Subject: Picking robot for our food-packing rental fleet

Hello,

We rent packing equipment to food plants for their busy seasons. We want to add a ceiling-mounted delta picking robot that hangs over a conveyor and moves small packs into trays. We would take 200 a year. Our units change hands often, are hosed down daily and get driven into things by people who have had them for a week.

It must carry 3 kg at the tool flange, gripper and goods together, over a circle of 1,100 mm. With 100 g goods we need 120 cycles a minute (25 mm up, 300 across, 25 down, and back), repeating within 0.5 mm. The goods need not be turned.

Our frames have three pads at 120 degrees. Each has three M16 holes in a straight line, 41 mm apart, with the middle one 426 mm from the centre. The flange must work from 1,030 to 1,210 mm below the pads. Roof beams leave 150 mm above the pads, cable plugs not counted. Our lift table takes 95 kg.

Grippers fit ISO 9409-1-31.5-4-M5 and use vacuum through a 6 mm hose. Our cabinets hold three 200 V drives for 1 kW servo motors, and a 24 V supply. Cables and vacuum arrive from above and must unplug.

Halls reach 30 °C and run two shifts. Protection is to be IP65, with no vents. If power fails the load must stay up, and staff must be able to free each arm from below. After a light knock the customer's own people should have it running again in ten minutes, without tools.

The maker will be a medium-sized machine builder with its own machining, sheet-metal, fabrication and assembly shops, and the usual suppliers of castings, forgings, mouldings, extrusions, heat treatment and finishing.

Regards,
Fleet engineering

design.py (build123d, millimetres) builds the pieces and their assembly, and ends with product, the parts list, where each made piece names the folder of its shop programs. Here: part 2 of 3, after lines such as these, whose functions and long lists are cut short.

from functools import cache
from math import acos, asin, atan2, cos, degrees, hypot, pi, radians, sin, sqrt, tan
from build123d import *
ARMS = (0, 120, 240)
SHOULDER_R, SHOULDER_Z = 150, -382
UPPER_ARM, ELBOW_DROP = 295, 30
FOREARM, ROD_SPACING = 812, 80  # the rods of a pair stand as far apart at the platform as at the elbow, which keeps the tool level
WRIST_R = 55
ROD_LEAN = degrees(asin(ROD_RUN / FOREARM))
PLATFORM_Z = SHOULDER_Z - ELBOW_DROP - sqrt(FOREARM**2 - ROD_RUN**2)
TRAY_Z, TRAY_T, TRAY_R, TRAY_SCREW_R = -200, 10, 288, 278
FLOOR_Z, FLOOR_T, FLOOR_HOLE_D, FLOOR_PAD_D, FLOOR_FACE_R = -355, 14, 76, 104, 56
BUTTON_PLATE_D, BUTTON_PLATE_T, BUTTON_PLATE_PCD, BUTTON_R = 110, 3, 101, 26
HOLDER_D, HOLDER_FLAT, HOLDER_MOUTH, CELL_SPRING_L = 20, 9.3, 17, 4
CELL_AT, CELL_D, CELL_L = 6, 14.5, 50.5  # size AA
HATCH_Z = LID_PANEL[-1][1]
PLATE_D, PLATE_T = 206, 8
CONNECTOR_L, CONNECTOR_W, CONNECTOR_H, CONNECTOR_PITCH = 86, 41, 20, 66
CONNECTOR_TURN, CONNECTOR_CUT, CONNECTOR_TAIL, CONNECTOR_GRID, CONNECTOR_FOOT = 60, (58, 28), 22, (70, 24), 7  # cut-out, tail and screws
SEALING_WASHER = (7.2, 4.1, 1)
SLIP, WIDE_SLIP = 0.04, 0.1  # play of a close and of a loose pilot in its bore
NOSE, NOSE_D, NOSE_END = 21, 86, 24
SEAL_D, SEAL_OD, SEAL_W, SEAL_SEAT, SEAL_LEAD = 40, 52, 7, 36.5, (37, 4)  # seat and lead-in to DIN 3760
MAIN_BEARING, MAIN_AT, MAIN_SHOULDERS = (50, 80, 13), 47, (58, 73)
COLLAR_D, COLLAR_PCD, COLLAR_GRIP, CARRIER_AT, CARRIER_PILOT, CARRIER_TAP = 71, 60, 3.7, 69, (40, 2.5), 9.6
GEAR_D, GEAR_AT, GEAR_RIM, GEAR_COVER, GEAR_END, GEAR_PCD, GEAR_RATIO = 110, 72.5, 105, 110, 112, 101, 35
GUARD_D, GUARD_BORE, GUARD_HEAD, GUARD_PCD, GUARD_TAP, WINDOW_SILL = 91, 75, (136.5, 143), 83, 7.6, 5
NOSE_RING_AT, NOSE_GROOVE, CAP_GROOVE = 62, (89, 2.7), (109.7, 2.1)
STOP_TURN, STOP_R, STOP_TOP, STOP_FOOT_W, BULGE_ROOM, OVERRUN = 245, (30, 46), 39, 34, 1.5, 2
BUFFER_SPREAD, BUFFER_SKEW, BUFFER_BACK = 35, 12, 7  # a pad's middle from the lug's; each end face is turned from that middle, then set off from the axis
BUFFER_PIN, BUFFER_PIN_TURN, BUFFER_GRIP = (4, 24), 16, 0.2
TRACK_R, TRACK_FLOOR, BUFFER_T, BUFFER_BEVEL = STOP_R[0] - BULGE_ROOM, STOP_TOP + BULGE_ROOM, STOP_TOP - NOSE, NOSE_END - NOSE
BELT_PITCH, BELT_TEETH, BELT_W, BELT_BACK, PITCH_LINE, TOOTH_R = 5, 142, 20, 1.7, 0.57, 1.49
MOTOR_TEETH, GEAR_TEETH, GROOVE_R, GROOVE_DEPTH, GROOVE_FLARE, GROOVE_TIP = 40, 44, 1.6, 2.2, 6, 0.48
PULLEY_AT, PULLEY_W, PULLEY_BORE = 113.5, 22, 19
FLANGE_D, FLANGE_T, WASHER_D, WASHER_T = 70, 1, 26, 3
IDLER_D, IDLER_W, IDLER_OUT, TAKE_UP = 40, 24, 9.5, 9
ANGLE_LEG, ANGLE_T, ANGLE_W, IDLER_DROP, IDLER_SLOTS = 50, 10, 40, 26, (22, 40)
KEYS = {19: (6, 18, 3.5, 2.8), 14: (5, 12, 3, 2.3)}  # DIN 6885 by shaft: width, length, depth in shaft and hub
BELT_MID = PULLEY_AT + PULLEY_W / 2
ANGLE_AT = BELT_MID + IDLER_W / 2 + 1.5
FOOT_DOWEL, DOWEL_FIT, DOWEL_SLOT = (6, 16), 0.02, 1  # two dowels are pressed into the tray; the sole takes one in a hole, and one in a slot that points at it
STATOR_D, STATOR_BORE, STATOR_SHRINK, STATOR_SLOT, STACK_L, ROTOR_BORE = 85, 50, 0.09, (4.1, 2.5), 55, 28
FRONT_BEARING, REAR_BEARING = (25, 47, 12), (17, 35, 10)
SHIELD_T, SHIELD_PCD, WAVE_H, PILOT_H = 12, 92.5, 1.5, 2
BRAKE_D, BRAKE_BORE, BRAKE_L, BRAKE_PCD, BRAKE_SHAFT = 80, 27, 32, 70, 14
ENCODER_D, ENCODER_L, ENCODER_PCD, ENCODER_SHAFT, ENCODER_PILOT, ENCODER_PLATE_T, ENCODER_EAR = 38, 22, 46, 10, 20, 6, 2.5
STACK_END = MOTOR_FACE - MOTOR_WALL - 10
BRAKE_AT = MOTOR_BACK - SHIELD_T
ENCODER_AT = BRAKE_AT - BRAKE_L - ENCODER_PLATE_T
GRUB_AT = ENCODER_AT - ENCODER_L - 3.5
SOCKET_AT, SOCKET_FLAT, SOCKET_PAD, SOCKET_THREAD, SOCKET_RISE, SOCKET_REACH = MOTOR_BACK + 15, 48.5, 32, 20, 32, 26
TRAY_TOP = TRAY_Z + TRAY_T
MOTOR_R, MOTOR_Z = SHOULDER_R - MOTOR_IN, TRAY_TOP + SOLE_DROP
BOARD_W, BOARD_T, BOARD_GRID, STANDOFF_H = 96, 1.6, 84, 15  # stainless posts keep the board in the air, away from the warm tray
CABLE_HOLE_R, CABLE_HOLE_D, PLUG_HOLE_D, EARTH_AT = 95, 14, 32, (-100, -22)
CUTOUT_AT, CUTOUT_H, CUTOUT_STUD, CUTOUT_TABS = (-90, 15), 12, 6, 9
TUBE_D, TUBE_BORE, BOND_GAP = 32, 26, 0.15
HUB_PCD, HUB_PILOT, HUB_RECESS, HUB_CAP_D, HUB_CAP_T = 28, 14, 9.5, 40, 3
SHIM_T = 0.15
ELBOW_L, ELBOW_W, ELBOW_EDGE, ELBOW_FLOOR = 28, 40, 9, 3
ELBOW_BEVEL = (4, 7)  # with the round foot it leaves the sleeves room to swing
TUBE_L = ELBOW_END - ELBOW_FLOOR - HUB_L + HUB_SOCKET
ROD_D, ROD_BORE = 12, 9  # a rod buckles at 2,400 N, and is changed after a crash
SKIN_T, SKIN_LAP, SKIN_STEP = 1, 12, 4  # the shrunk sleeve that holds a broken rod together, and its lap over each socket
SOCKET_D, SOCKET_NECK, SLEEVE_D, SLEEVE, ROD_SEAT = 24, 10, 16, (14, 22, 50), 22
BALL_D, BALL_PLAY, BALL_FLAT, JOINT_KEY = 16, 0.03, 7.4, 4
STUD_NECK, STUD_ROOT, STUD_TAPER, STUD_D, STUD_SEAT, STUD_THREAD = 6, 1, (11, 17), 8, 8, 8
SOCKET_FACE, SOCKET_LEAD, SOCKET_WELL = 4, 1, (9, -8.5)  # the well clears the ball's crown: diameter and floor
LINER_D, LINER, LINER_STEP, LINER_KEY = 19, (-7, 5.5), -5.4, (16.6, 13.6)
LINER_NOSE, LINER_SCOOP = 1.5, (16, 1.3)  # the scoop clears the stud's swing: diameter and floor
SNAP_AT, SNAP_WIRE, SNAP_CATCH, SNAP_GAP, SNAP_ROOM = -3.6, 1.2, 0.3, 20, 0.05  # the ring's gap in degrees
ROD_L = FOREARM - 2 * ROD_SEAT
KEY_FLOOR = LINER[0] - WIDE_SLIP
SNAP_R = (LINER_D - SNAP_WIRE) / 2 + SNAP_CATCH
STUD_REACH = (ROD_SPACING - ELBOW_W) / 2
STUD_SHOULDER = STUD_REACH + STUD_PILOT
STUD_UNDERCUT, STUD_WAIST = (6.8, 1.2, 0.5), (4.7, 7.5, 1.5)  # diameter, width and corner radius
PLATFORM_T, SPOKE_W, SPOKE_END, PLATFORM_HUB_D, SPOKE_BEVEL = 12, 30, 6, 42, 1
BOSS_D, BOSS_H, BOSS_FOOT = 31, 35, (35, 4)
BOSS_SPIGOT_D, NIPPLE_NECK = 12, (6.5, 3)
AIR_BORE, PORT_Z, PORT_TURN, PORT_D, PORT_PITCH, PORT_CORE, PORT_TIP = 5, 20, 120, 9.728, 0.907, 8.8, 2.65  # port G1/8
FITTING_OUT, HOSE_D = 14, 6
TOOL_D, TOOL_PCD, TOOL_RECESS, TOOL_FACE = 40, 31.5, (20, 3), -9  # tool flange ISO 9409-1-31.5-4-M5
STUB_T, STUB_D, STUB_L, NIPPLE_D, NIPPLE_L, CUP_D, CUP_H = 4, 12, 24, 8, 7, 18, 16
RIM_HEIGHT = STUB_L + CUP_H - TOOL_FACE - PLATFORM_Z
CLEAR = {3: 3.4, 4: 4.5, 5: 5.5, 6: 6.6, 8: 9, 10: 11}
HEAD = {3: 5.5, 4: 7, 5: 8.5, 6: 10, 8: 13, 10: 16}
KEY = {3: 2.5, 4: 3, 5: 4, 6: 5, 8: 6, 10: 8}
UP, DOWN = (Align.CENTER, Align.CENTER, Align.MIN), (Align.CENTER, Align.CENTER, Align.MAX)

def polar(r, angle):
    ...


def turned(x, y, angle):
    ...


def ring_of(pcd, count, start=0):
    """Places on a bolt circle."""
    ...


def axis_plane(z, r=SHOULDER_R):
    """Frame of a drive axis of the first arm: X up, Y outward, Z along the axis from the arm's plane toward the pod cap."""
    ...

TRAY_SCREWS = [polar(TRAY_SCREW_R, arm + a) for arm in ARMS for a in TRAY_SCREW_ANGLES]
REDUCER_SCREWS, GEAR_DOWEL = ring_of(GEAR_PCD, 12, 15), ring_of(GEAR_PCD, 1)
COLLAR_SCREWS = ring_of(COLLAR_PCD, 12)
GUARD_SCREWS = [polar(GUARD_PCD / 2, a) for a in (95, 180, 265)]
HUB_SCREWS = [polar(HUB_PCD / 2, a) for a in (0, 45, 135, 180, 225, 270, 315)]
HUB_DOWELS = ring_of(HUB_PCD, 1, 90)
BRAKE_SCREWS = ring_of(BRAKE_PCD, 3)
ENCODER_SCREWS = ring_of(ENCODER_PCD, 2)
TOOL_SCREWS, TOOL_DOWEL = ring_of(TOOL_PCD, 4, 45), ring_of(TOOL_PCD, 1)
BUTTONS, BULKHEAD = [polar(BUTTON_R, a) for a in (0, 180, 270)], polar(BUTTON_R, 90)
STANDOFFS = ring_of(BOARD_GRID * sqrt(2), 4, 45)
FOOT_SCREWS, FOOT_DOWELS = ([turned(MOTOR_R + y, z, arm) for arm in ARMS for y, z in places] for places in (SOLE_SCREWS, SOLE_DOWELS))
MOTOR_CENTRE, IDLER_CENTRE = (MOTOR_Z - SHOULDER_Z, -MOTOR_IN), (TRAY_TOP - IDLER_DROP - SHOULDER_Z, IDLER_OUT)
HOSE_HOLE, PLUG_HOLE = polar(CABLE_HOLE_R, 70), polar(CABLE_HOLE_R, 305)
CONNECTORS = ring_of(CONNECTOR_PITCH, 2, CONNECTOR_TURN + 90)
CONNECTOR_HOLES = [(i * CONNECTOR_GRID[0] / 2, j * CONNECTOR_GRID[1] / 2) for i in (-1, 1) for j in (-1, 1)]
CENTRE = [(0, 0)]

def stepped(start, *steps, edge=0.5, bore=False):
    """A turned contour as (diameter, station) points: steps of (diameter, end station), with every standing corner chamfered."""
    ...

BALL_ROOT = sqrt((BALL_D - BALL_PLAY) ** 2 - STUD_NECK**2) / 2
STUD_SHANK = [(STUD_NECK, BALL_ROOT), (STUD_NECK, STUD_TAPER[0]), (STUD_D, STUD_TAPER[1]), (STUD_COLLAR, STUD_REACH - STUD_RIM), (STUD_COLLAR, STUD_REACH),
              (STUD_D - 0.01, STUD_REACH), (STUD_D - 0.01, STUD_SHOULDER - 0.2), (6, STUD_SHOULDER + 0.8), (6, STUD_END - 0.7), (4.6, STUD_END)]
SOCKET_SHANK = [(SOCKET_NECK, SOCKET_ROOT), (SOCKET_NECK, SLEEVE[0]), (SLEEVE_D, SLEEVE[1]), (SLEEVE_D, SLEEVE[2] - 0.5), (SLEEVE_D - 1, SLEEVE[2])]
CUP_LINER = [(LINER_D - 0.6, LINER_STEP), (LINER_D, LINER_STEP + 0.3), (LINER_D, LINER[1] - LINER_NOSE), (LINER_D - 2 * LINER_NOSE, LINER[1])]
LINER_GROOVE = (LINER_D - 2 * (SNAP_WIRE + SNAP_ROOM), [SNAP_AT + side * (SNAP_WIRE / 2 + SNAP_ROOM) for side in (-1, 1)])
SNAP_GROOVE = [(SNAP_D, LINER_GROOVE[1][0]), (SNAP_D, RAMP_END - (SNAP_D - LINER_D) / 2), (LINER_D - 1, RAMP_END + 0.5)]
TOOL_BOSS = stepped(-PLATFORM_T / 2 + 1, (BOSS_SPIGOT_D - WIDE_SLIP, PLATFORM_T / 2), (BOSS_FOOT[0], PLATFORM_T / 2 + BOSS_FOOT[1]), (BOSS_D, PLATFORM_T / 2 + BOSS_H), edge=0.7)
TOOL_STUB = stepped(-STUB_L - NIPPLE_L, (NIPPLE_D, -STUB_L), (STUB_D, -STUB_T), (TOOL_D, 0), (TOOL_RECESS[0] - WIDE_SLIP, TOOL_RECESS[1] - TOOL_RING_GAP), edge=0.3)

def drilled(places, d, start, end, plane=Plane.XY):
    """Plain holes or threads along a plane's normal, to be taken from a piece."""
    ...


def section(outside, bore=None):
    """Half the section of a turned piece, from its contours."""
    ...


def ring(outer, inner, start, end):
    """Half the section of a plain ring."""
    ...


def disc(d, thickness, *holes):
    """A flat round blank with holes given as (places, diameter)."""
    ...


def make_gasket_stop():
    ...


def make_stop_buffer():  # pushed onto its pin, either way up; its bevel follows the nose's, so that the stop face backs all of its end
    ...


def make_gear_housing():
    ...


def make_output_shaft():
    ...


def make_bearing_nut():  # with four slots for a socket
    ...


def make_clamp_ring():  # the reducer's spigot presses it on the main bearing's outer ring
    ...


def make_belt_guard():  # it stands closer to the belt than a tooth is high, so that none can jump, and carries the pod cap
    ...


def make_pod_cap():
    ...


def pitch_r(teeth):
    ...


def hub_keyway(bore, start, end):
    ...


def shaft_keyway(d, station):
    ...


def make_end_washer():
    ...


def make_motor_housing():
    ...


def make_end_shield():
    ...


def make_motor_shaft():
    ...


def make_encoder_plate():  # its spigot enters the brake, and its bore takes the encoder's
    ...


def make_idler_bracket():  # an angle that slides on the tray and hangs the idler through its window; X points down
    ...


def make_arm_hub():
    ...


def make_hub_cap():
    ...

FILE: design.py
def elbow_outlines():
    """The elbow block from its end and from its side; the origin is on the tube's axis in the end face."""
    bottom = -ELBOW_DROP - ELBOW_EDGE
    with BuildSketch(Plane.XZ) as end:
        Circle(ELBOW_W / 2)
        flank = [(0, ELBOW_W / 2), (bottom + ELBOW_BEVEL[0], ELBOW_W / 2), (bottom, ELBOW_W / 2 - ELBOW_BEVEL[1])]
        Polygon(*flank, *[(x, -y) for x, y in flank[::-1]], align=None)
    run = ELBOW_L - ELBOW_EDGE
    x, y = polar(ELBOW_EDGE, -degrees(atan2(run, ELBOW_DROP) + acos(ELBOW_EDGE / hypot(run, ELBOW_DROP))))
    with BuildSketch() as side:
        with BuildLine():
            foot = ThreePointArc((-ELBOW_DROP, 0), (bottom, -ELBOW_EDGE), (x - ELBOW_DROP, y - ELBOW_EDGE))
            Polyline(foot @ 1, (0, -ELBOW_L), (ELBOW_W, -ELBOW_L), (ELBOW_W, 0), foot @ 0)
        make_face()
    return end.sketch, side.sketch


def stud_seats(place, plane=Plane.XY):
    """One thread right through for a pair of studs, and a reamed seat for the pilot of each."""
    with BuildPart() as seats:
        add(drilled([place], 6, -ELBOW_W / 2, ELBOW_W / 2, plane))
        for side in (-1, 1):
            add(drilled([place], STUD_D, side * ELBOW_W / 2, side * (ELBOW_W / 2 - STUD_SEAT), plane))
    return seats.part


def make_elbow_block():
    end, side = elbow_outlines()
    with BuildPart() as block:
        extrude(end, amount=ELBOW_L)
        extrude(side, amount=ELBOW_W, both=True, mode=Mode.INTERSECT)
        add(drilled(CENTRE, TUBE_D + BOND_GAP, ELBOW_FLOOR, ELBOW_L, Plane.XZ), mode=Mode.SUBTRACT)
        add(stud_seats((-ELBOW_DROP, -ELBOW_EDGE)), mode=Mode.SUBTRACT)
    return block.part


def ball_on_shank(d, shank):
    """Half the section of a ball at the origin and the shank that rises from it."""
    with BuildSketch(Plane.XZ) as half:
        with BuildLine():
            ThreePointArc((0, -d / 2), (d / 2, 0), (shank[0][0] / 2, shank[0][1]))
            Polyline(*[(size / 2, z) for size, z in shank], (0, shank[-1][1]), (0, -d / 2))
        make_face()
    return half.sketch


def stud_section():
    with BuildSketch(Plane.XZ) as half:
        add(Plane.XZ.to_local_coords(ball_on_shank(BALL_D - BALL_PLAY, STUD_SHANK)))
        fillet([v for v in half.vertices() if any(abs(v.Y - z) < 0.01 for z in (BALL_ROOT, STUD_TAPER[1]))], STUD_ROOT)
    return half.sketch


def make_ball_stud():
    """Its collar carries the bending into the block's face, its pilot centres it and its waist keeps it tight; a key in the ball's crown turns it to 11 N m."""
    with BuildPart() as stud:
        revolve(stud_section(), Axis.Z)
        split(bisect_by=Plane.XY.offset(-BALL_FLAT))
        for (d, width, corner), start in ((STUD_UNDERCUT, STUD_REACH), (STUD_WAIST, STUD_SHOULDER)):
            with BuildSketch(Plane.XZ), Locations((d / 2, start)):
                RectangleRounded(width, width, corner, align=Align.MIN)
            revolve(axis=Axis.Z, mode=Mode.SUBTRACT)
        add(drilled(CENTRE, JOINT_KEY, -BALL_FLAT, JOINT_KEY + 1 - BALL_FLAT), mode=Mode.SUBTRACT)
        extrude(Pos(0, 0, -BALL_FLAT) * hexagon(JOINT_KEY + 0.05), amount=JOINT_KEY, mode=Mode.SUBTRACT)
    return stud.part


def liner_key(play=0):
    """The oblong tenon that keeps the liners from turning in their socket; X runs along the rod."""
    with BuildSketch() as outline:
        SlotOverall(*(size - play for size in LINER_KEY))
    return outline.sketch


def make_rod_socket():
    """The rod leaves along Z and the stud toward X; past its swing the stud's neck meets the rim and levers the liners out."""
    with BuildPart() as cup:
        revolve(section([(LINER_D, LINER_STEP), (LINER_D, SOCKET_FACE - SOCKET_LEAD), (LINER_D + 2 * SOCKET_LEAD, SOCKET_FACE), (SOCKET_D, SOCKET_FACE), (SOCKET_D, SOCKET_D)]), Axis.Z)
        revolve(section(SNAP_GROOVE), Axis.Z)
        extrude(liner_key(), amount=KEY_FLOOR)
        add(drilled(CENTRE, *SOCKET_WELL, 0))
    with BuildPart() as socket:
        revolve(ball_on_shank(SOCKET_D, SOCKET_SHANK), Axis.Z)
        add(cup.part, rotation=(0, 90, 0), mode=Mode.SUBTRACT)
        add(drilled(CENTRE, ROD_D + BOND_GAP, ROD_SEAT, SLEEVE[2]), mode=Mode.SUBTRACT)
    return socket.part


def make_cup_liner():  # one of two like halves; the rod runs along X
    d, floor = LINER_SCOOP
    with BuildPart() as liner:
        revolve(section(CUP_LINER), Axis.Z)
        extrude(liner_key(WIDE_SLIP), amount=LINER[0])
        revolve(ring(LINER_D + 1, LINER_GROOVE[0], *LINER_GROOVE[1]), Axis.Z, mode=Mode.SUBTRACT)
        Sphere(BALL_D / 2, mode=Mode.SUBTRACT)
        Hole(SOCKET_WELL[0] / 2)
        split(bisect_by=Plane.YZ, keep=Keep.BOTTOM)
        add(drilled([(0, floor + d / 2)], d, -LINER_D, LINER_D, Plane.YZ), mode=Mode.SUBTRACT)
    return liner.part


def platform_outline():
    """Three spokes; their ends are as wide as the elbow blocks, so that each rod pair is a true parallelogram."""
    with BuildSketch() as outline:
        Circle(PLATFORM_HUB_D / 2)
        side = [(0, SPOKE_W / 2), (WRIST_R - 3 * SPOKE_END, SPOKE_W / 2), (WRIST_R - SPOKE_END, ELBOW_W / 2), (WRIST_R + SPOKE_END, ELBOW_W / 2)]
        with PolarLocations(0, 3):
            Polygon(*[(x, -y) for x, y in side], *side[::-1], align=None)
        fillet([v for v in outline.vertices() if hypot(v.X, v.Y) < hypot(*side[1]) + 0.1], 6)
    return outline.sketch


def make_platform():
    with BuildPart() as platform:
        extrude(platform_outline(), amount=PLATFORM_T / 2, both=True)
        chamfer(platform.edges().group_by(Axis.Z)[-1], SPOKE_BEVEL)
        add(drilled(CENTRE, TOOL_D, TOOL_FACE, 0))
        add([*drilled(CENTRE, TOOL_RECESS[0], TOOL_FACE, TOOL_FACE + TOOL_RECESS[1]), *drilled(CENTRE, BOSS_SPIGOT_D, TOOL_FACE + TOOL_RECESS[1], PLATFORM_T / 2),
             *drilled(TOOL_SCREWS, 5, TOOL_FACE, TOOL_FACE + 8), *drilled(TOOL_DOWEL, 5, TOOL_FACE, TOOL_FACE + 10)], mode=Mode.SUBTRACT)
        with PolarLocations(0, 3):
            add(stud_seats((WRIST_R, 0), Plane.XZ), mode=Mode.SUBTRACT)
    return platform.part


def make_tool_boss():
    with BuildPart() as boss:
        revolve(section(TOOL_BOSS), Axis.Z)
        for passage in (drilled(CENTRE, AIR_BORE, -PLATFORM_T / 2, PORT_Z + 4), drilled([(0, PORT_Z)], PORT_CORE, PORT_TIP, BOSS_D, Plane.YZ),
                        Solid.make_cone(0, PORT_CORE / 2, PORT_TIP, Plane((0, 0, PORT_Z), z_dir=(1, 0, 0))),
                        drilled([(0, PORT_Z)], PORT_D, BOSS_D / 2 - 8, BOSS_D, Plane.YZ)):  # vacuum way
            add(passage, mode=Mode.SUBTRACT)
    return boss.part


def make_tool_stub():
    with BuildPart() as stub:
        revolve(section(TOOL_STUB), Axis.Z)
        revolve(ring(NIPPLE_D + 1, NIPPLE_NECK[0], -STUB_L - NIPPLE_NECK[1], -STUB_L), Axis.Z, mode=Mode.SUBTRACT)
        add([*drilled(CENTRE, AIR_BORE, -STUB_L - NIPPLE_L, TOOL_RECESS[1]), *drilled(TOOL_SCREWS, CLEAR[5], -STUB_T, 0),
             *drilled(TOOL_DOWEL, 4.98, -STUB_T, 0)], mode=Mode.SUBTRACT)
    return stub.part


def make_interface_board():
    with BuildPart() as board:
        with BuildSketch():
            RectangleRounded(BOARD_W, BOARD_W, 4)
            with Locations(*STANDOFFS):
                Circle(1.6, mode=Mode.SUBTRACT)
        extrude(amount=BOARD_T)
    return board.part


# Bought parts
def cap_screw(d, length):
    with BuildPart() as screw:
        revolve(section(stepped(-length, (d, 0), (HEAD[d], d), edge=0.08 * d)), Axis.Z)
        with BuildSketch(Plane.XY.offset(d)):
            RegularPolygon(KEY[d] / 2, 6, major_radius=False)
        extrude(amount=-0.55 * d, mode=Mode.SUBTRACT)
    return screw.part


def set_screw(d, length):
    with BuildPart() as screw:
        revolve(section(stepped(-length, (d, 0), edge=0.1 * d)), Axis.Z)
        extrude(hexagon(d / 2), amount=-d / 2, mode=Mode.SUBTRACT)
    return screw.part


def hexagon(flats):
    with BuildSketch() as outline:
        RegularPolygon(flats / 2, 6, major_radius=False)
    return outline.sketch


def nut(d, flats, height):
    with BuildPart() as body:
        extrude(hexagon(flats), amount=height)
        Hole(d / 2)
    return body.part


def dowel(d, length):
    with BuildPart() as pin:
        revolve(section(stepped(0, (d, length), edge=0.1 * d)), Axis.Z)
    return pin.part


def sleeve(outer, inner, length):
    with BuildPart() as body:
        revolve(ring(outer, inner, 0, length), Axis.Z)
    return body.part


def bearing_rings(bore, outside, width):
    land, raceway = bore + 0.32 * (outside - bore), bore + 0.24 * (outside - bore)
    with BuildPart() as inner:
        revolve(section(stepped(0, (land, width / 3), (raceway, 2 * width / 3), (land, width), edge=0.1), stepped(0, (bore, width), edge=0.4, bore=True)), Axis.Z)
    with BuildPart() as outer:
        revolve(section(stepped(0, (outside, width), edge=0.6),
                        stepped(0, (land + 0.1, width / 3 + 0.02), (raceway + 0.04, 2 * width / 3 - 0.02), (land + 0.1, width), edge=0.1, bore=True)), Axis.Z)
    return inner.part, outer.part


def o_ring(bore, cord):
    with BuildPart() as seal:
        Torus((bore + cord) / 2, cord / 2)
    return seal.part


def parallel_key(shaft):
    """It stands on x = 0 and runs along Z."""
    width, length, *_ = KEYS[shaft]
    with BuildPart() as key:
        with BuildSketch(Plane.YZ):
            SlotOverall(length, width, rotation=90)
        extrude(amount=width)
    return key.part


def make_oil_seal():
    with BuildPart() as seal:
        revolve(section([(SEAL_OD, 0), (SEAL_OD, SEAL_W), (SEAL_OD - 4, SEAL_W), (SEAL_OD - 4, 2), (SEAL_D + 5, 2), (SEAL_D + 4, SEAL_W - 1)],
                        [(SEAL_D + 2, 0), (SEAL_D - 0.1, SEAL_W - 2.5), (SEAL_D - 0.1, SEAL_W - 2), (SEAL_D + 1.5, SEAL_W - 1)]), Axis.Z)
    return seal.part


def make_friction_shim():
    return disc(SEAL_LEAD[0], SHIM_T, (CENTRE, HUB_PILOT + 1), (HUB_SCREWS + HUB_DOWELS, CLEAR[6]))


def make_rod_sleeve():  # as shrunk onto the rod and the ends of its sockets; stations run from the elbow's ball
    steps = [(SLEEVE_D, SLEEVE[2] - SKIN_LAP), (SLEEVE_D, SLEEVE[2]), (ROD_D, SLEEVE[2] + SKIN_STEP)]
    steps += [(d, FOREARM - z) for d, z in steps[::-1]]
    with BuildPart() as skin:
        revolve(section([(d + 2 * SKIN_T, z) for d, z in steps], [(d + BOND_GAP, z) for d, z in steps]), Axis.Z)
    return skin.part


def make_snap_ring():  # as it sits in the socket; free, it is 1 wider
    with BuildPart() as wire:
        with BuildSketch(Plane.XZ.rotated((0, 0, 90 + SNAP_GAP / 2))), Locations((SNAP_R, 0)):
            Circle(SNAP_WIRE / 2)
        revolve(axis=Axis.Z, revolution_arc=360 - SNAP_GAP)
    return wire.part


def make_reducer_case():  # ring gear of both stages
    with BuildPart() as case:
        revolve(section(stepped(CARRIER_AT, (MAIN_BEARING[1] - 0.02, GEAR_AT), (GEAR_D, GEAR_RIM), (GUARD_D, GEAR_COVER), (GUARD_BORE - SLIP, GEAR_END)),
                        stepped(CARRIER_AT, (MAIN_SHOULDERS[1], CARRIER_AT + 6), (90, GEAR_RIM - 3), (25.06, GEAR_END), bore=True)), Axis.Z)
        add(drilled(REDUCER_SCREWS, CLEAR[5], GEAR_AT, GEAR_RIM) + drilled(GUARD_SCREWS, 4, GEAR_COVER, GEAR_COVER - GUARD_TAP), mode=Mode.SUBTRACT)
    return case.part


def make_reducer_carrier():  # with both rows of planets
    with BuildPart() as carrier:
        revolve(section(stepped(CARRIER_AT, (COLLAR_D, CARRIER_AT + 6.3), (88, CARRIER_AT + 10))), Axis.Z)
        add(drilled(ring_of(53.6, 3), 36, CARRIER_AT + 10, CARRIER_AT + 24))
        revolve(ring(86, 18, CARRIER_AT + 24, CARRIER_AT + 26), Axis.Z)
        add(drilled(ring_of(51.6, 3, 60), 38, CARRIER_AT + 26, GEAR_RIM - 4.5))
        add(drilled(COLLAR_SCREWS, 5, CARRIER_AT, CARRIER_AT + CARRIER_TAP) + drilled(CENTRE, CARRIER_PILOT[0], CARRIER_AT, CARRIER_AT + CARRIER_PILOT[1] + 0.5), mode=Mode.SUBTRACT)
    return carrier.part


def make_reducer_input():  # sun shaft
    end = PULLEY_AT + PULLEY_W - 0.3
    with BuildPart() as shaft:
        revolve(section(stepped(CARRIER_AT + 10.3, (13, GEAR_RIM - 4.3), (28, GEAR_RIM - 3.1), (25, PULLEY_AT), (PULLEY_BORE - 0.02, end), edge=0.3)), Axis.Z)
        extrude(shaft_keyway(PULLEY_BORE, BELT_MID), amount=5, mode=Mode.SUBTRACT)
        add(drilled(CENTRE, 6, end, end - 16), mode=Mode.SUBTRACT)
    return shaft.part


def pulley(teeth):
    """HTD 5M grooves to ISO 13050: a round root, flanks that open outward, and rounded tips."""
    tip = pitch_r(teeth) - PITCH_LINE
    centre, (x, y) = tip - GROOVE_DEPTH + GROOVE_R, polar(GROOVE_R, 90 + GROOVE_FLARE)
    mouth = y + GROOVE_DEPTH * tan(radians(GROOVE_FLARE))
    with BuildSketch() as groove:
        with BuildLine():
            root = ThreePointArc((centre + x, y), (centre - GROOVE_R, 0), (centre + x, -y))
            Polyline(root @ 1, (centre + x + GROOVE_DEPTH, -mouth), (centre + x + GROOVE_DEPTH, mouth), root @ 0)
        make_face()
    with BuildPart() as wheel:
        with BuildSketch() as outline:
            Circle(tip)
            with PolarLocations(0, teeth):
                add(groove.sketch, mode=Mode.SUBTRACT)
            fillet([v for v in outline.vertices() if hypot(v.X, v.Y) > tip - 0.01], GROOVE_TIP)
        extrude(amount=PULLEY_W)
        for start in (0, PULLEY_W - 8):
            revolve(ring(round(2 * tip) - 11, 32, start, start + 8), Axis.Z, mode=Mode.SUBTRACT)
    return wheel.part


def make_gear_pulley():
    with BuildPart() as wheel:
        add(pulley(GEAR_TEETH))
        revolve(section(stepped(0, (PULLEY_BORE, PULLEY_W), bore=True)), Axis.Z, mode=Mode.SUBTRACT)
        add(hub_keyway(PULLEY_BORE, 0, PULLEY_W), mode=Mode.SUBTRACT)
    return wheel.part

def make_motor_pulley():
    with BuildPart() as wheel:
        add(pulley(MOTOR_TEETH))
        for start in (-FLANGE_T, PULLEY_W):
            revolve(ring(FLANGE_D, 54, start, start + FLANGE_T), Axis.Z)
            add(drilled(CENTRE, 32, start, start + FLANGE_T))
        revolve(section(stepped(-FLANGE_T, (PULLEY_BORE, PULLEY_W + FLANGE_T), bore=True)), Axis.Z, mode=Mode.SUBTRACT)
        add(hub_keyway(PULLEY_BORE, -FLANGE_T, PULLEY_W + FLANGE_T), mode=Mode.SUBTRACT)
    return wheel.part


def belt_spans(grow):
    """The three straight runs of the line that lies that far outside the belt's land: from the gear pulley to the motor's, on to the idler, and back."""
    wheels = [(Vector(0, 0), pitch_r(GEAR_TEETH) - PITCH_LINE + grow), (Vector(MOTOR_CENTRE), pitch_r(MOTOR_TEETH) - PITCH_LINE + grow),
              (Vector(IDLER_CENTRE), grow - BELT_BACK - IDLER_D / 2)]
    spans = []
    for (a, ra), (b, rb) in zip(wheels, wheels[1:] + wheels[:1]):
        outward = (b - a).normalized().rotate(Axis.Z, -degrees(acos((ra - rb) / (b - a).length)))
        spans.append((a + outward * ra, b + outward * rb))
    return spans


def make_belt():  # round the gear pulley at the origin
    with BuildPart() as belt:
        with BuildSketch():
            for grow, mode in ((BELT_BACK, Mode.ADD), (0, Mode.SUBTRACT)):
                spans = belt_spans(grow)
                with BuildLine():
                    for (start, end), (onward, _) in zip(spans, spans[1:] + spans[:1]):
                        Line(start, end)
                        TangentArc(end, onward, tangent=end - start)
                make_face(mode=mode)
            for start, end in belt_spans(-PITCH_LINE):  # the teeth in mesh are left off
                with Locations(*[start + (end - start).normalized() * BELT_PITCH * k for k in range(3, int((end - start).length / BELT_PITCH) - 2)]):
                    Circle(TOOTH_R)
        extrude(amount=BELT_W / 2, both=True)
    return belt.part


def make_idler_stud():  # with the inner rings of its two bearings
    with BuildPart() as stud:
        revolve(section(stepped(-IDLER_W / 2 - 0.5, (17, -8), (21, 8), (17, ANGLE_AT - BELT_MID), (10, ANGLE_AT - BELT_MID + ANGLE_T))), Axis.Z)
        extrude(Pos(0, 0, -IDLER_W / 2 - 0.5) * hexagon(6), amount=5, mode=Mode.SUBTRACT)
    return stud.part


def make_idler_roller():
    with BuildPart() as roller:
        revolve(section(stepped(-IDLER_W / 2, (IDLER_D, IDLER_W / 2)), stepped(-IDLER_W / 2, (17.1, -8.03), (21.04, 8.03), (17.1, IDLER_W / 2), edge=0.1, bore=True)), Axis.Z)
    return roller.part


def make_stator():
    with BuildPart() as stator:
        revolve(section(stepped(-STACK_L - 8, (78, -STACK_L), (STATOR_D, 0), (78, 8)),
                        stepped(-STACK_L - 8, (54, -STACK_L), (STATOR_BORE, 0), (54, 8), bore=True)), Axis.Z)
        with PolarLocations(STATOR_BORE / 2, 12):
            Box(3, 2, STACK_L, align=DOWN, mode=Mode.SUBTRACT)
        with Locations((STATOR_D / 2, 0)):
            Box(2 * STATOR_SLOT[1], STATOR_SLOT[0], STACK_L, align=DOWN, mode=Mode.SUBTRACT)
    return stator.part


def make_stator_screw():  # its dog point stands in the stator's keyway
    with BuildPart() as screw:
        revolve(section(stepped(-10, (4, -7), (6, 0), edge=0.4)), Axis.Z)
        extrude(hexagon(3), amount=-3, mode=Mode.SUBTRACT)
    return screw.part


def make_rotor():
    with BuildPart() as rotor:
        revolve(ring(STATOR_BORE - 1.4, ROTOR_BORE, -STACK_L, 0), Axis.Z)
        with PolarLocations(STATOR_BORE / 2, 10):
            Box(7, 1.5, STACK_L, align=DOWN, mode=Mode.SUBTRACT)
    return rotor.part


def make_brake_body():  # magnet, armature and friction plate, with its socket on the inner side
    with BuildPart() as brake:
        revolve(section(stepped(-BRAKE_L, (BRAKE_D - SLIP, 0)), stepped(-BRAKE_L, (BRAKE_BORE, -8.2), (62, -3.8), (BRAKE_BORE, 0), bore=True)), Axis.Z)
        with Locations((0, -BRAKE_D / 2, -BRAKE_L + 10)):
            Box(10, 16, 10)
        add(drilled(BRAKE_SCREWS, CLEAR[4], -BRAKE_L, 0), mode=Mode.SUBTRACT)
    return brake.part


def make_brake_disc():
    with BuildPart() as rotor:
        revolve(section(stepped(-16, (25, -8), (60, -4), (25, -2)), stepped(-16, (BRAKE_SHAFT, -2), bore=True)), Axis.Z)
        add(hub_keyway(BRAKE_SHAFT, -16, -2), mode=Mode.SUBTRACT)
    return rotor.part


def make_encoder_body():
    with BuildPart() as encoder:
        with BuildSketch():
            SlotCenterToCenter(ENCODER_PCD, 8)
        extrude(amount=-ENCODER_EAR)
        revolve(section(stepped(-ENCODER_L, (ENCODER_D, 0), (ENCODER_PILOT - SLIP, PILOT_H))), Axis.Z)
        with Locations((0, -ENCODER_D / 2, -ENCODER_L / 2)):
            Box(16, 14, 11)
        add(drilled(CENTRE, 16.8, -ENCODER_L, PILOT_H) + drilled(ENCODER_SCREWS, CLEAR[3], -ENCODER_EAR, 0), mode=Mode.SUBTRACT)
        add(drilled(CENTRE, 31, -12, -9), mode=Mode.SUBTRACT)
    return encoder.part


def make_encoder_hub():
    with BuildPart() as hub:
        revolve(ring(16, ENCODER_SHAFT, -ENCODER_L - 7, 0), Axis.Z)
        revolve(ring(30, 16, -11, -10), Axis.Z)
        add(drilled([(0, GRUB_AT - ENCODER_AT)], 3, 0, 9, Plane.YZ), mode=Mode.SUBTRACT)
    return hub.part


def make_motor_socket():  # angled M23 receptacle; its thread points down X, its mouth along -Z
    with BuildPart() as socket:
        add(drilled(CENTRE, SOCKET_THREAD, -6, 0, Plane.YZ) + drilled(CENTRE, 25, 0, SOCKET_RISE, Plane.YZ))
        with Locations((SOCKET_RISE, 0, 0)):
            Box(26, 26, 26)
        add(drilled([(SOCKET_RISE, 0)], 23, 0, -SOCKET_REACH))
    return socket.part


def panel_connector(columns, rows, pin_d):
    """A metal shell on the plate, with a pin insert whose rear sockets hang through it; its flange gasket and the sockets' mouths are left off"""
    with BuildPart() as connector:
        with BuildSketch():
            RectangleRounded(CONNECTOR_L - 5, CONNECTOR_W - 5, 2)
        extrude(amount=CONNECTOR_H - 2.5)
        with BuildSketch():
            RectangleRounded(CONNECTOR_CUT[0] - 1, CONNECTOR_CUT[1] - 1, 4.5)
        extrude(amount=-CONNECTOR_TAIL)
        with BuildSketch(Plane.XY.offset(5)):
            RectangleRounded(*CONNECTOR_CUT, 3)
        extrude(amount=CONNECTOR_H, mode=Mode.SUBTRACT)
        with Locations((0, 0, 5)), GridLocations(6, 7, columns, rows):
            Cylinder(pin_d / 2, 10, align=UP)
        with Locations((0, 0, CONNECTOR_H - 2.5)), Locations(*CONNECTOR_HOLES):
            CounterBoreHole(CLEAR[4] / 2, 4, CONNECTOR_H - 2.5 - CONNECTOR_FOOT)
    return connector.part


def make_connector_cover():
    with BuildPart() as cover:
        with BuildSketch():
            RectangleRounded(CONNECTOR_L, CONNECTOR_W, 1)
        extrude(amount=CONNECTOR_H)
        with BuildSketch():
            RectangleRounded(CONNECTOR_L - 5.4, CONNECTOR_W - 5.4, 2)
        extrude(amount=CONNECTOR_H - 2.5, mode=Mode.SUBTRACT)
    return cover.part


def make_release_button():  # its guard collar lies under z = 0 and stands 3 beyond the button
    with BuildPart() as button:
        revolve(section(stepped(-5, (10, -3), (19, 0), (12, 14), (10, 22))), Axis.Z)
        revolve(ring(19, 16, -8, -2), Axis.Z)
    return button.part


def make_bulkhead_fitting():
    with BuildPart() as fitting:
        revolve(section(stepped(-12, (11, -4), (12, 14), (10.5, 20))), Axis.Z)
        extrude(hexagon(17), amount=-4)
        Hole(2)
    return fitting.part


def make_tool_fitting():  # its thread lies under z = 0
    with BuildPart() as fitting:
        revolve(section(stepped(-6, (PORT_D, 0), (10.5, FITTING_OUT))), Axis.Z)
        extrude(hexagon(12), amount=6)
        Hole(2)
    return fitting.part


def grommet(hole, bore):
    with BuildPart() as body:
        revolve(section(stepped(-TRAY_T - 2, (hole + 3, -TRAY_T), (hole, 0), (hole + 3, 2), edge=0.7), stepped(-TRAY_T - 2, (bore, 2), edge=1, bore=True)), Axis.Z)
    return body.part


def make_suction_cup():  # its collar sits behind the bead of the stub's nipple
    bead, neck, step = NIPPLE_D - 0.4, NIPPLE_NECK[0] - 0.2, -NIPPLE_NECK[1]
    with BuildPart() as cup:
        revolve(section([(CUP_D, -CUP_H), (11, -11), (14, -9), (STUB_D, -7), (STUB_D, 0)],
                        [(CUP_D - 1.5, -CUP_H), (AIR_BORE, -11), (AIR_BORE, -NIPPLE_L), (bead, -NIPPLE_L), (bead, step), (neck, step), (neck, 0)]), Axis.Z)
    return cup.part


def make_standoff():
    with BuildPart() as post:
        extrude(hexagon(5.5), amount=STANDOFF_H)
        Cylinder(1.5, 6, align=DOWN)
        add(drilled(CENTRE, 3, STANDOFF_H, STANDOFF_H - 7), mode=Mode.SUBTRACT)
    return post.part


def make_thermal_cutout():  # its stud lies under z = 0; its two tabs are left off
    with BuildPart() as switch:
        revolve(section(stepped(-CUTOUT_STUD, (4, 0), (15.5, CUTOUT_H), edge=0.4)), Axis.Z)
        extrude(hexagon(17), amount=4)
    return switch.part


def make_battery_holder():  # its bezel lies under z = 0
    top = CELL_AT + CELL_L
    with BuildPart() as holder:
        revolve(section(stepped(-3, (HOLDER_D + 6, 0), (HOLDER_D, 12), (HOLDER_D - 1.5, top + 3))), Axis.Z)
        add(drilled(CENTRE, HOLDER_MOUTH, -3, CELL_AT) + drilled(CENTRE, CELL_D + 0.6, CELL_AT, top), mode=Mode.SUBTRACT)
        with Locations((HOLDER_FLAT + 1, 0, 0)):
            Box(2, HOLDER_D, 12, align=UP, mode=Mode.SUBTRACT)
    return holder.part


def make_battery_cap():  # its grip stands well beyond the buttons' collars; with a slot for a coin
    with BuildPart() as cap:
        revolve(section(stepped(-22, (HOLDER_D + 3, -3), (HOLDER_MOUTH, CELL_AT - CELL_SPRING_L))), Axis.Z)
        with Locations((0, 0, -22)):
            Box(14, 2.4, 2.5, align=UP, mode=Mode.SUBTRACT)
    return cap.part


def make_battery():
    with BuildPart() as cell:
        revolve(section(stepped(0, (CELL_D, CELL_L - 1.2), (5.1, CELL_L), edge=0.4)), Axis.Z)
    return cell.part


# Frames of the assembly. Height 0 is at the cup's lip; the robot can reach 360 lower, where no conveyor is in the way
BASE = Pos(0, 0, RIM_HEIGHT)
SECTORS = [BASE * Rot(0, 0, arm) for arm in ARMS]
GEARS = [s * axis_plane(SHOULDER_Z).location for s in SECTORS]
MOTORS = [s * axis_plane(MOTOR_Z, MOTOR_R).location for s in SECTORS]
FLIP, UPRIGHT = Rot(180, 0, 0), Rot(0, 90, 0)
TRAY = BASE * Pos(0, 0, TRAY_TOP)
PLATE = BASE * Pos(0, 0, HATCH_Z)
PANEL = BASE * Pos(0, 0, FLOOR_Z - BUTTON_PLATE_T)
PLUGS = [PLATE * Pos(x, y, PLATE_T) * Rot(0, 0, CONNECTOR_TURN) for x, y in CONNECTORS]
HAND = BASE * Pos(0, 0, PLATFORM_Z)
PORT = HAND * Rot(0, 0, PORT_TURN) * Pos(BOSS_D / 2, 0, PORT_Z)
BUFFERS = [gear * Pos(0, 0, NOSE + BUFFER_T / 2) * Rot(0, 0, STOP_TURN + side * BUFFER_SPREAD) * turn for gear in GEARS for side, turn in ((-1, FLIP), (1, Location()))]
# A rod's frame stands in its elbow ball, Z down the rod and X toward its twin; BALLS holds the upper and lower end of each rod in turn.
RODS = [s * Plane((SHOULDER_R + UPPER_ARM, side * ROD_SPACING / 2, SHOULDER_Z - ELBOW_DROP), x_dir=(0, -side, 0),
                  z_dir=(-sin(radians(ROD_LEAN)), 0, -cos(radians(ROD_LEAN)))).location for s in SECTORS for side in (-1, 1)]
BALLS = [end for rod in RODS for end in (rod, rod * Pos(0, 0, FOREARM) * FLIP)]


def at(frames, z=0, places=CENTRE, turn=Location()):
    """The places of a pattern at one station, in each of some frames."""
    return [frame * Pos(x, y, z) * turn for frame in frames for x, y in places]


def key_seat(shaft):
    return [(shaft / 2 - KEYS[shaft][2], 0)]


def point(frame, *xyz):
    return [round(v, 3) for v in (frame * Pos(*xyz or (0, 0, 0))).position]


def way(frame, *xyz):
    return [round(v, 6) for v in (frame * Pos(*xyz)).position - frame.position]


def nth(name, k=0, count=1):
    """The copies of a piece that belong to the k-th of several like sets."""
    return [f"{name}-{k * count + n + 1}" for n in range(count)]


def one_each(k, *names):
    return [f"{name}-{k + 1}" for name in names]


def put(copies, toward=None, travel=60):
    return {"put": copies, **({"from": toward, "travel": travel} if toward else {})}


ABOVE, BELOW = [0, 0, 1], [0, 0, -1]


def gear_steps(k):
    """The cartridge is built on the bench: the housing is warmed to go over the bearing, and the gears are filled with food-grade grease for life."""
    back, front, own = way(GEARS[k], 0, 0, 1), way(GEARS[k], 0, 0, -1), lambda *names: one_each(k, *names)
    cartridge = [put(own("Reducer case", "Reducer carrier", "Reducer input")), put(own("Case O-ring"), front), put(own("Output shaft"), front),
                 put(nth("Collar screw", k, len(COLLAR_SCREWS)), front), put(own("Clamp ring"), front), put(own("Main bearing inner", "Main bearing outer"), front),
                 put(own("Bearing nut"), front), put(own("Gear housing"), front, 70), *(put([seal], front, 25) for seal in nth("Oil seal", k, 2)),
                 put(own("Nose O-ring"), front), put(own("Input key"), ABOVE)]
    return [put(own("Gear dowel"), back, 120), {"group": f"cartridge {k + 1}", "steps": cartridge}, put([f"@cartridge {k + 1}"], back, 200),
            put(nth("Reducer screw", k, len(REDUCER_SCREWS)), back, 120)]


def motor_steps(k):
    """The housing is warmed to take the stator, and its sole is bedded on the tray in thermal paste."""
    front, rear, own = way(MOTORS[k], 0, 0, 1), way(MOTORS[k], 0, 0, -1), lambda *names: one_each(k, *names)
    rotor = [put(own("Motor shaft")), put(own("Rotor"), rear, 170), put(own("Front bearing inner", "Front bearing outer"), front),
             put(own("Rear bearing inner", "Rear bearing outer"), rear, 100)]
    motor = [put(own("Motor housing")), put(own("Stator"), rear, 110), put(own("Stator screw"), ABOVE), put(own("Motor socket"), ABOVE),
             {"group": f"rotor {k + 1}", "steps": rotor}, put([f"@rotor {k + 1}"], rear, 160), put(own("Wave spring"), rear, 90),
             put(own("End shield"), rear, 100), put(nth("Shield screw", k, 4), rear), put(own("Brake key"), ABOVE),
             put(own("Brake body", "Brake disc"), rear, 80), put(own("Encoder plate"), rear), put(nth("Brake screw", k, 3), rear),
             put(own("Encoder body", "Encoder hub"), rear), put(nth("Encoder screw", k, 2), rear), put(own("Encoder set screw"), ABOVE),
             put(own("Motor key"), ABOVE, 80), put(own("Motor pulley"), front), put(own("End washer"), front), put(own("End screw"), front)]
    return [{"group": f"motor {k + 1}", "steps": motor}, put([f"@motor {k + 1}"], ABOVE, 220), put(nth("Foot screw", k, 4), ABOVE)]


def belt_steps(k):
    """Without its idler the belt hangs slack from the motor's pulley into the open pod; the idler then tensions it from above, against a frequency meter."""
    back, own = way(GEARS[k], 0, 0, 1), lambda *names: one_each(k, *names)
    idler = [put(own("Idler bracket")), put(own("Idler stud", "Idler roller"), way(GEARS[k], 0, 0, -1))]
    return [{"put": own("Belt"), "in_place": "threaded"}, put(own("Gear pulley"), back), put(nth("End washer", k + 3), back), put(nth("End screw", k + 3), back),
            {"group": f"idler {k + 1}", "steps": idler}, {"put": [f"@idler {k + 1}"], "path": [way(GEARS[k], 0, 35, 0), [0, 0, 200]]},
            put(nth("Idler washer", k, 2), ABOVE), put(nth("Idler screw", k, 2), ABOVE), put(own("Belt guard"), back), put(nth("Guard screw", k, 3), back),
            {"group": f"cap {k + 1}", "steps": [put(own("Pod cap")), put(own("Cap O-ring"), way(GEARS[k], 0, 0, -1))]}, put([f"@cap {k + 1}"], back)]


def arm_steps(k):
    """Hub and elbow block are bonded to the tube in a jig that takes the hub by its pilot and dowel, and the block by its stud seats."""
    back, front, out = way(GEARS[k], 0, 0, 1), way(GEARS[k], 0, 0, -1), way(GEARS[k], 0, 1, 0)
    arm = [put(nth("Arm hub", k)), put(nth("Hub dowel", k), back), put(nth("Buffer pin", k, 2), back), put(nth("Arm tube", k), out), put(nth("Elbow block", k), out),
           put(nth("Stop buffer", k, 2), back), *ball_steps(4 * k), *ball_steps(4 * k + 2)]
    return [put(nth("Friction shim", k), front, 20), {"group": f"upper arm {k + 1}", "steps": arm}, {"put": [f"@upper arm {k + 1}"], "path": [way(GEARS[k], 0, 0, -25), [0, 0, -120]]},
            put(nth("Hub screw", k, len(HUB_SCREWS)), front), put(nth("Hub cap", k), front)]


def ball_steps(n):
    """A stud is screwed home; its two liners are laid round the ball, and their ring is sprung over them."""
    outside = way(BALLS[n], -1, 0, 0)
    return [put(nth("Ball stud", n), outside, 22), *(put([half], way(BALLS[n], 0, 0, side), 12) for half, side in zip(nth("Cup liner", n, 2), (1, -1))),
            put(nth("Snap ring", n), outside, 12)]


def rod_steps(r):
    """The sockets are bonded in a jig that sets their distance and lays their faces in one plane, and the sleeve is then shrunk over their ends; the rod is pushed onto its liners by hand."""
    rod = [put(nth("Rod tube", r)), put(nth("Rod sleeve", r), way(RODS[r], 0, 0, 1)), *(put(nth("Rod socket", n), way(BALLS[n], 0, 0, -1)) for n in (2 * r, 2 * r + 1))]
    return [{"group": f"rod {r + 1}", "steps": rod}, put([f"@rod {r + 1}"], way(RODS[r], -1, 0, 0), 22)]


def assembly_order():
    tray = [put(["Drive tray-1"]), put(nth("Foot dowel", 0, len(FOOT_DOWELS)), ABOVE), put(["Hose grommet-1", "Plug grommet-1"], ABOVE), put(nth("Standoff", 0, 4), ABOVE),
            put(["Interface board-1"], ABOVE), put(nth("Board screw", 0, 4), ABOVE), put(["Thermal cut-out-1"], ABOVE), put(["Earth stud-1"], BELOW), put(["Earth nut-1"], ABOVE)]
    panel = [put(["Button plate-1"]), put(["Battery holder-1"], BELOW, 80), put(["Holder nut-1"], ABOVE, 80),
             put([*nth("Release button", 0, 3), "Bulkhead fitting-1"], BELOW), *(put(nth("Panel nut", n), ABOVE) for n in range(4))]
    plate = [put(["Connector plate-1"]), put(["Power connector-1", "Signal connector-1"], ABOVE), put(nth("Sealing washer", 0, 8), ABOVE), put(nth("Connector screw", 0, 4), ABOVE)]
    hand = [put(["Platform-1"]), put(["Tool boss-1"], ABOVE), put(["Tool fitting-1"], way(PORT, 1, 0, 0)), *(step for n in range(1, 12, 2) for step in ball_steps(n))]
    tool = [put(["Tool stub-1"]), put(["Tool dowel-1"], ABOVE), put(["Suction cup-1"], BELOW)]
    return [put(["Bowl-1"]), *(step for k in range(3) for step in gear_steps(k)),
            {"group": "tray", "steps": tray}, put(["@tray"], ABOVE, 260), put(nth("Tray screw", 0, len(TRAY_SCREWS)), ABOVE),
            *(step for k in range(3) for step in motor_steps(k) + belt_steps(k)),
            put(["Floor gasket-1"], BELOW, 130), {"group": "button panel", "steps": panel}, put(["@button panel"], BELOW, 160), put(nth("Floor screw", 0, 6), BELOW), put(["Earth nut-2"], ABOVE),
            put(["Lid gasket-1"], ABOVE), put(nth("Gasket stop", 0, 15), ABOVE), put(["Lid-1"], ABOVE), put(nth("Lid screw", 0, 15), ABOVE, 80), put(["Hatch gasket-1"], ABOVE),
            {"group": "connector panel", "steps": plate}, put(["@connector panel"], ABOVE), put(nth("Hatch screw", 0, 4), ABOVE), put(nth("Connector cover", 0, 2), ABOVE),
            *(step for k in range(3) for step in arm_steps(k)), *rod_steps(0),
            {"group": "platform", "steps": hand}, put(["@platform"], way(RODS[0], 1, 0, 0), 22), *(step for r in range(1, 6) for step in rod_steps(r)),
            put(["Tool O-ring-1"], BELOW), {"group": "tool", "steps": tool}, put(["@tool"], BELOW), put(nth("Tool screw", 0, 4), BELOW),
            put(["Battery-1"], BELOW, 160), put(["Battery cap-1", "Contact spring-1"], BELOW, 130)]


def shoulder_angles(x, y, depth):
    """The three shoulder angles that bring the platform to x, y, and that far under the shoulders."""
    angles, crank = {}, hypot(UPPER_ARM, ELBOW_DROP)
    for k, arm in enumerate(ARMS):
        out, aside = turned(x, y, -arm)
        out += WRIST_R - SHOULDER_R
        span = hypot(out, depth)
        fold = acos((span**2 + crank**2 + aside**2 - FOREARM**2) / (2 * span * crank))
        angles[f"shoulder {k + 1}"] = round(degrees(atan2(depth, out) - fold - atan2(ELBOW_DROP, UPPER_ARM)), 1)
    return angles


# Wiring
MOTOR_AMPS, BRAKE_AMPS = 5.7, 0.46
MOTOR_CORES = (("U", "brown", MOTOR_AMPS), ("V", "black", MOTOR_AMPS), ("W", "grey", MOTOR_AMPS), ("PE", "green-yellow", 0), ("PTC_A", "white", 0.01), ("PTC_B", "blue", 0.01))
MOTOR_PINS = ("1", "4", "3", "2", "A", "B")  # these cores on the M23 insert: 2 is its leading earth contact, bonded to the shell
HOSE, HOT_HOSE = ({"kind": kind, "d": HOSE_D} for kind in ("black PU hose 6x4", "soft PFA hose 6x4"))


def wire_end(copy, by, frame, place, out, row=None, **words):
    return {"on": copy, "by": by, "at": point(frame, *place), "out": way(frame, *out), **({"row": way(frame, *row)} if row else {}), **words}


def header(ref, **words):
    return {"board": "Interface board-1", "ref": ref, **words}


def panel_socket(n, x, by, row=(0, 1, 0), **words):
    """A socket under the power (0) or signal (1) connector; with these unplugged, plate and lid come away."""
    return wire_end(("Power connector-1", "Signal connector-1")[n], by, PLUGS[n], (x, 0, -CONNECTOR_TAIL), BELOW, row, **words)


def inline_plug(side, **words):
    """One half of the latching pair at which the button panel parts from the tray."""
    return {"by": "Micro-Fit 2x4", "at": point(PANEL, -35, -10, 95), "out": way(PANEL, -side, 0, 0), "row": [0, 1, 0], **words}


def tie(copy, frame, place, along):
    return {"tie": copy, "at": point(frame, *place), "along": way(frame, *along)}


def motor_cores(k):
    """Net, pin under the power connector, pin at the motor, colour and current."""
    return [[name if name == "PE" else f"{name}{k + 1}", str(n + 1), MOTOR_PINS[n], colour, amps] for n, (name, colour, amps) in enumerate(MOTOR_CORES)]


def drain(pin):
    """A data cable's screen, on a contact of its own at both ends."""
    return ["SCREEN", str(pin), str(pin), "screen", 0]


def axis_harnesses(k):
    """Stator leads, motor cable, brake lead and encoder cable of one shoulder."""
    n, motor, inward, marked = k + 1, MOTORS[k], (0, -1, 0), {"keyed": "numbered sleeves"}
    return [
        {"name": f"Stator leads {n}", "after": f"Motor socket-{n}",
         "ends": {"coil": wire_end(f"Stator-{n}", "lead", motor, (0, -33, STACK_END - STACK_L - 8), BELOW, (0, 1, 0), pitch=2.2),
                  "pins": wire_end(f"Motor socket-{n}", "solder", motor, (SOCKET_FLAT - 6, 0, SOCKET_AT - 4), (-1, 0, 0), (0, 1, 0), pitch=2.4)},
         "runs": [["coil", 65, point(motor, 20, -22, SOCKET_AT - 4), "pins"]],
         "wires": [[net, f"coil.{lead}", f"pins.{pin}", f"{'AWG26' if 'PTC' in net else '1.5 mm2'} PTFE {colour}", amps] for net, lead, pin, colour, amps in motor_cores(k)]},
        {"name": f"Motor cable {n}", "after": "Earth nut-2",
         "ends": {"panel": panel_socket(0, (-4, 12, -20)[k], "Mega-Fit 2x4", keyed="polarised housings, one pattern for each axis"),
                  "motor": wire_end(f"Motor socket-{n}", "M23 8", motor, (SOCKET_FLAT + SOCKET_RISE, 0, SOCKET_AT - SOCKET_REACH), BELOW, (1, 0, 0), **marked)},
         "runs": [["panel", (395, 375, 405)[k], point(motor, 85, -65, -135), "motor"]],
         "cables": [{"kind": "6x1.5 screened servo cable", "from": "panel", "to": "motor", "cores": [*motor_cores(k), ["SCREEN", "7", "shell", "screen", 0]]}]},
        {"name": f"Brake lead {n}", "after": "Earth nut-2",
         "ends": {"board": header(f"J{k + 5}", **marked), "brake": wire_end(f"Brake body-{n}", "Micro-Fit 2x1", motor, (0, -BRAKE_D / 2 - 8, BRAKE_AT - BRAKE_L + 10), inward, ABOVE, **marked)},
         "runs": [{"via": ["board", (80, 80, 100)[k], "brake"], "cover": "twisted"}],
         "wires": [[f"BRAKE{n}", "board.1", "brake.1", "AWG22 red", BRAKE_AMPS], ["GND", "board.2", "brake.2", "AWG22 black", BRAKE_AMPS]]},
        {"name": f"Encoder cable {n}", "after": "Earth nut-2",
         "ends": {"board": header(f"J{k + 2}", **marked),
                  "encoder": wire_end(f"Encoder body-{n}", "Micro-Fit 2x4", motor, (0, -ENCODER_D / 2 - 7, ENCODER_AT - ENCODER_L / 2), inward, (1, 0, 0), **marked)},
         "runs": [["board", (95, 105, 125)[k], "encoder"]],
         "cables": [{"kind": "6x0.14 screened twisted-pair cable", "from": "board", "to": "encoder", "cores": [
             *([net, str(pin), str(pin), colour, 0.1] for pin, (net, colour) in enumerate(
                 (("+5V", "brown"), ("GND", "white"), ("VBAT", "pink"), ("GND", "grey"), (f"D{n}+", "green"), (f"D{n}-", "yellow")), 1)), drain(7)]}]}]


def harnesses():
    supply = [("24V_IN", "red", 1.5), ("GND", "black", 1.5), *((f"LIFT{n}", colour, BRAKE_AMPS) for n, colour in enumerate(("orange", "violet", "blue"), 1)), ("GND", "black", 1.4)]
    pairs = [(f"D{n}{sign}", colour) for n in (1, 2, 3) for sign, colour in (("+", "green"), ("-", "yellow"))]
    floor = [*(wire for n in (1, 2, 3) for wire in (("+24V", f"b{n}.1", "AWG22 PTFE red", BRAKE_AMPS), (f"BRAKE{n}", f"b{n}.2", "AWG22 PTFE white", BRAKE_AMPS))),
             ("CELL", "cell.1", "AWG26 PTFE pink", 0.01), ("GND", "cell.2", "AWG26 PTFE black", 0.01)]
    arm, rod, on_rod = GEARS[1], RODS[2], (ROD_D + HOSE_D) / 2 + SKIN_T
    return [
        *(harness for k in range(3) for harness in axis_harnesses(k)),
        {"name": "Earth lead", "after": "Earth nut-2",
         "ends": {"panel": panel_socket(0, 24, "spade 6.3"), "stud": wire_end("Earth nut-1", "ring M5", TRAY, (*EARTH_AT, 4.7), (*polar(1, 30), 0), ABOVE)},
         "runs": [["panel", 335, "stud"]], "wires": [["PE", "panel.1", "stud.1", "2.5 mm2 green-yellow"]]},
        {"name": "Signal trunk", "after": "Earth nut-2",
         "ends": {"panel": panel_socket(1, -7, "Micro-Fit 2x8", (1, 0, 0)), "board": header("J1")},
         "runs": [{"via": ["panel", 290, "board"], "cover": "grey braid"}],
         "wires": [[net, f"panel.{pin}", f"board.{pin}", f"AWG22 {colour}", amps] for pin, (net, colour, amps) in enumerate(supply, 1)],
         "cables": [{"kind": "2x0.14 screened twisted-pair cable", "from": "panel", "to": "board",
                     "cores": [*([net, str(pin), str(pin), colour, 0.05] for pin, (net, colour) in enumerate(pairs[2 * k:2 * k + 2], 7 + 2 * k)), drain(13 + k)]} for k in range(3)]},
        {"name": "Cut-out leads", "after": "Earth nut-2",
         "ends": {"panel": panel_socket(1, 11, "Micro-Fit 2x1", (1, 0, 0)), "switch": wire_end("Thermal cut-out-1", "spade 4.8", TRAY, (*CUTOUT_AT, CUTOUT_H), ABOVE, (1, 0, 0), pitch=CUTOUT_TABS)},
         "runs": [{"via": ["panel", 335, "switch"], "cover": "twisted"}],
         "wires": [[f"HOT_{end}", f"panel.{pin}", f"switch.{pin}", "AWG22 silicone white", 0.01] for pin, end in enumerate("AB", 1)]},
        # Floor leads and inner hose are threaded through the tray on the bench. Their tails hang out of the floor hole, where the button panel is plugged on before it is closed.
        {"name": "Floor leads", "after": "Earth nut-1",
         "ends": {"board": header("J8"), "pair": inline_plug(1, mates="Panel leads.pair", after="@button panel")},
         "runs": [{"via": ["board", 340, point(TRAY, *PLUG_HOLE, 0), point(PANEL, 20, -75, 85), point(PANEL, -60, -70, 70), "pair"], "cover": "sleeve"}],
         "wires": [[net, f"board.{pin}", f"pair.{pin}", wire, amps] for pin, (net, _, wire, amps) in enumerate(floor, 1)]},
        {"name": "Panel leads", "after": "Panel nut-4",
         "ends": {"pair": inline_plug(-1, mates="Floor leads.pair"), "cell": wire_end("Battery holder-1", "solder", PANEL, (0, 0, CELL_AT + CELL_L + 3), ABOVE, (0, 1, 0), pitch=6),
                  **{f"b{n}": wire_end(f"Release button-{n}", "solder", PANEL, (*at, 22), ABOVE, (0, 1, 0), pitch=4) for n, at in enumerate(BUTTONS, 1)}},
         "runs": [["pair", 60, "cell"], *(["pair", length, f"b{n}"] for n, length in enumerate((110, 90, 95), 1))],
         "wires": [[net, f"pair.{pin}", end, wire, amps] for pin, (net, end, wire, amps) in enumerate(floor, 1)]},
        {"name": "Inner vacuum hose", "after": "Earth nut-1",
         "ends": {"panel": panel_socket(1, 20, "fitting"), "floor": wire_end("Bulkhead fitting-1", "fitting", PANEL, (*BULKHEAD, 20), ABOVE, after="@button panel")},
         "holds": {"tray": {"by": "Hose grommet-1", "at": point(TRAY, *HOSE_HOLE, -TRAY_T / 2), "along": ABOVE}},
         "runs": [["panel", 340, "tray", 270, point(PANEL, -35, 105, 95), point(PANEL, -60, 50, 100), "floor"]], "cables": [{**HOT_HOSE, "from": "panel", "to": "floor"}]},
        # The hose is tied well back from the elbow: it spans the stretched arm, and bows inside the folded one.
        {"name": "Arm vacuum hose", "after": "Tool screw-1",
         "ends": {"floor": wire_end("Bulkhead fitting-1", "fitting", PANEL, (*BULKHEAD, -12), BELOW), "tool": wire_end("Tool fitting-1", "fitting", PORT, (FITTING_OUT, 0, 0), (1, 0, 0))},
         "holds": {**{f"a{n}": tie("Arm tube-2", arm, (0, y, -(TUBE_D + HOSE_D) / 2), (0, 1, 0)) for n, y in enumerate((120, 140))},
                   **{f"r{n}": tie("Rod sleeve-3", rod, (*polar(on_rod, -60), z), ABOVE) for n, z in enumerate(range(310, 611, 150))}},
         "runs": [["floor", 312, point(arm, -25, -10, -55), "a0", 20, "a1", 455, "r0", 150, "r1", 150, "r2", 260, "tool"]], "cables": [{**HOSE, "from": "floor", "to": "tool"}]}]


def made(folder, material, finish, threads=()):
    return {"folder": folder, "material": material, "finish": finish, **({"threads": list(threads)} if threads else {})}


def unit(name, material, finish, grams, **words):
    return {"bought": name, "material": material, "finish": finish, "grams": grams, **words}


def thread(male, d, pitch, start, end):
    return {"male": male, "d": d, "pitch": pitch, "from": list(start), "to": list(end)}


if __name__ == "__main__":
    gasket_stop = make_gasket_stop()
    lid_screw = cap_screw(10, 55)
    sealing_washer = sleeve(*SEALING_WASHER)
    hatch_screw = cap_screw(4, 25)
    connector_screw = cap_screw(4, 16)
    connector_cover = make_connector_cover()
    floor_screw = cap_screw(4, 10)
    release_button = make_release_button()
    panel_nut = nut(12, 18, 6)
    tray_screw = cap_screw(8, 25)
    standoff = make_standoff()
    board_screw = cap_screw(3, 6)
    earth_nut = nut(5, 8, 4.7)
    gear_housing = make_gear_housing()
    gear_dowel = dowel(5, 10)
    nose_o_ring = o_ring(NOSE_GROOVE[0], 2)
    oil_seal = make_oil_seal()
    main_bearing_inner = bearing_rings(*MAIN_BEARING)[0]
    main_bearing_outer = bearing_rings(*MAIN_BEARING)[1]
    output_shaft = make_output_shaft()
    bearing_nut = make_bearing_nut()
    clamp_ring = make_clamp_ring()
    case_o_ring = o_ring(MAIN_BEARING[1], 1.5)
    stop_buffer = make_stop_buffer()
    buffer_pin = dowel(*BUFFER_PIN)
    friction_shim = make_friction_shim()
    collar_screw = cap_screw(5, 12)
    reducer_case = make_reducer_case()
    reducer_carrier = make_reducer_carrier()
    reducer_input = make_reducer_input()
    reducer_screw = cap_screw(5, 45)
    pulley_key = parallel_key(PULLEY_BORE)
    gear_pulley = make_gear_pulley()
    belt = make_belt()
    belt_guard = make_belt_guard()
    guard_screw = cap_screw(4, 40)
    cap_o_ring = o_ring(109, 1.5)
    pod_cap = make_pod_cap()
    idler_bracket = make_idler_bracket()
    idler_stud = make_idler_stud()
    idler_roller = make_idler_roller()
    idler_washer = sleeve(16, 8.4, 1.6)
    foot_screw = cap_screw(6, 25)
    foot_dowel = dowel(*FOOT_DOWEL)
    motor_housing = make_motor_housing()
    stator_screw = make_stator_screw()
    stator = make_stator()
    rotor = make_rotor()
    motor_shaft = make_motor_shaft()
    front_bearing_inner = bearing_rings(*FRONT_BEARING)[0]
    front_bearing_outer = bearing_rings(*FRONT_BEARING)[1]
    rear_bearing_inner = bearing_rings(*REAR_BEARING)[0]
    rear_bearing_outer = bearing_rings(*REAR_BEARING)[1]
    wave_spring = sleeve(34.4, 28, WAVE_H)
    end_shield = make_end_shield()
    shield_screw = cap_screw(4, 25)
    motor_socket = make_motor_socket()
    brake_key = parallel_key(BRAKE_SHAFT)
    brake_body = make_brake_body()
    brake_disc = make_brake_disc()
    encoder_plate = make_encoder_plate()
    brake_screw = cap_screw(4, 45)
    encoder_body = make_encoder_body()
    encoder_hub = make_encoder_hub()
    encoder_screw = cap_screw(3, 8)
    encoder_set_screw = set_screw(3, 4)
    motor_pulley = make_motor_pulley()
    end_washer = make_end_washer()
    end_screw = cap_screw(6, 16)
    arm_hub = make_arm_hub()
    hub_dowel = dowel(6, 20)
    hub_screw = cap_screw(6, 40)
    hub_cap = make_hub_cap()
    arm_tube = sleeve(TUBE_D, TUBE_BORE, TUBE_L)
    elbow_block = make_elbow_block()
    ball_stud = make_ball_stud()
    cup_liner = make_cup_liner()
    snap_ring = make_snap_ring()
    rod_socket = make_rod_socket()
    rod_tube = sleeve(ROD_D, ROD_BORE, ROD_L)
    rod_sleeve = make_rod_sleeve()
    tool_screw = cap_screw(5, 10)
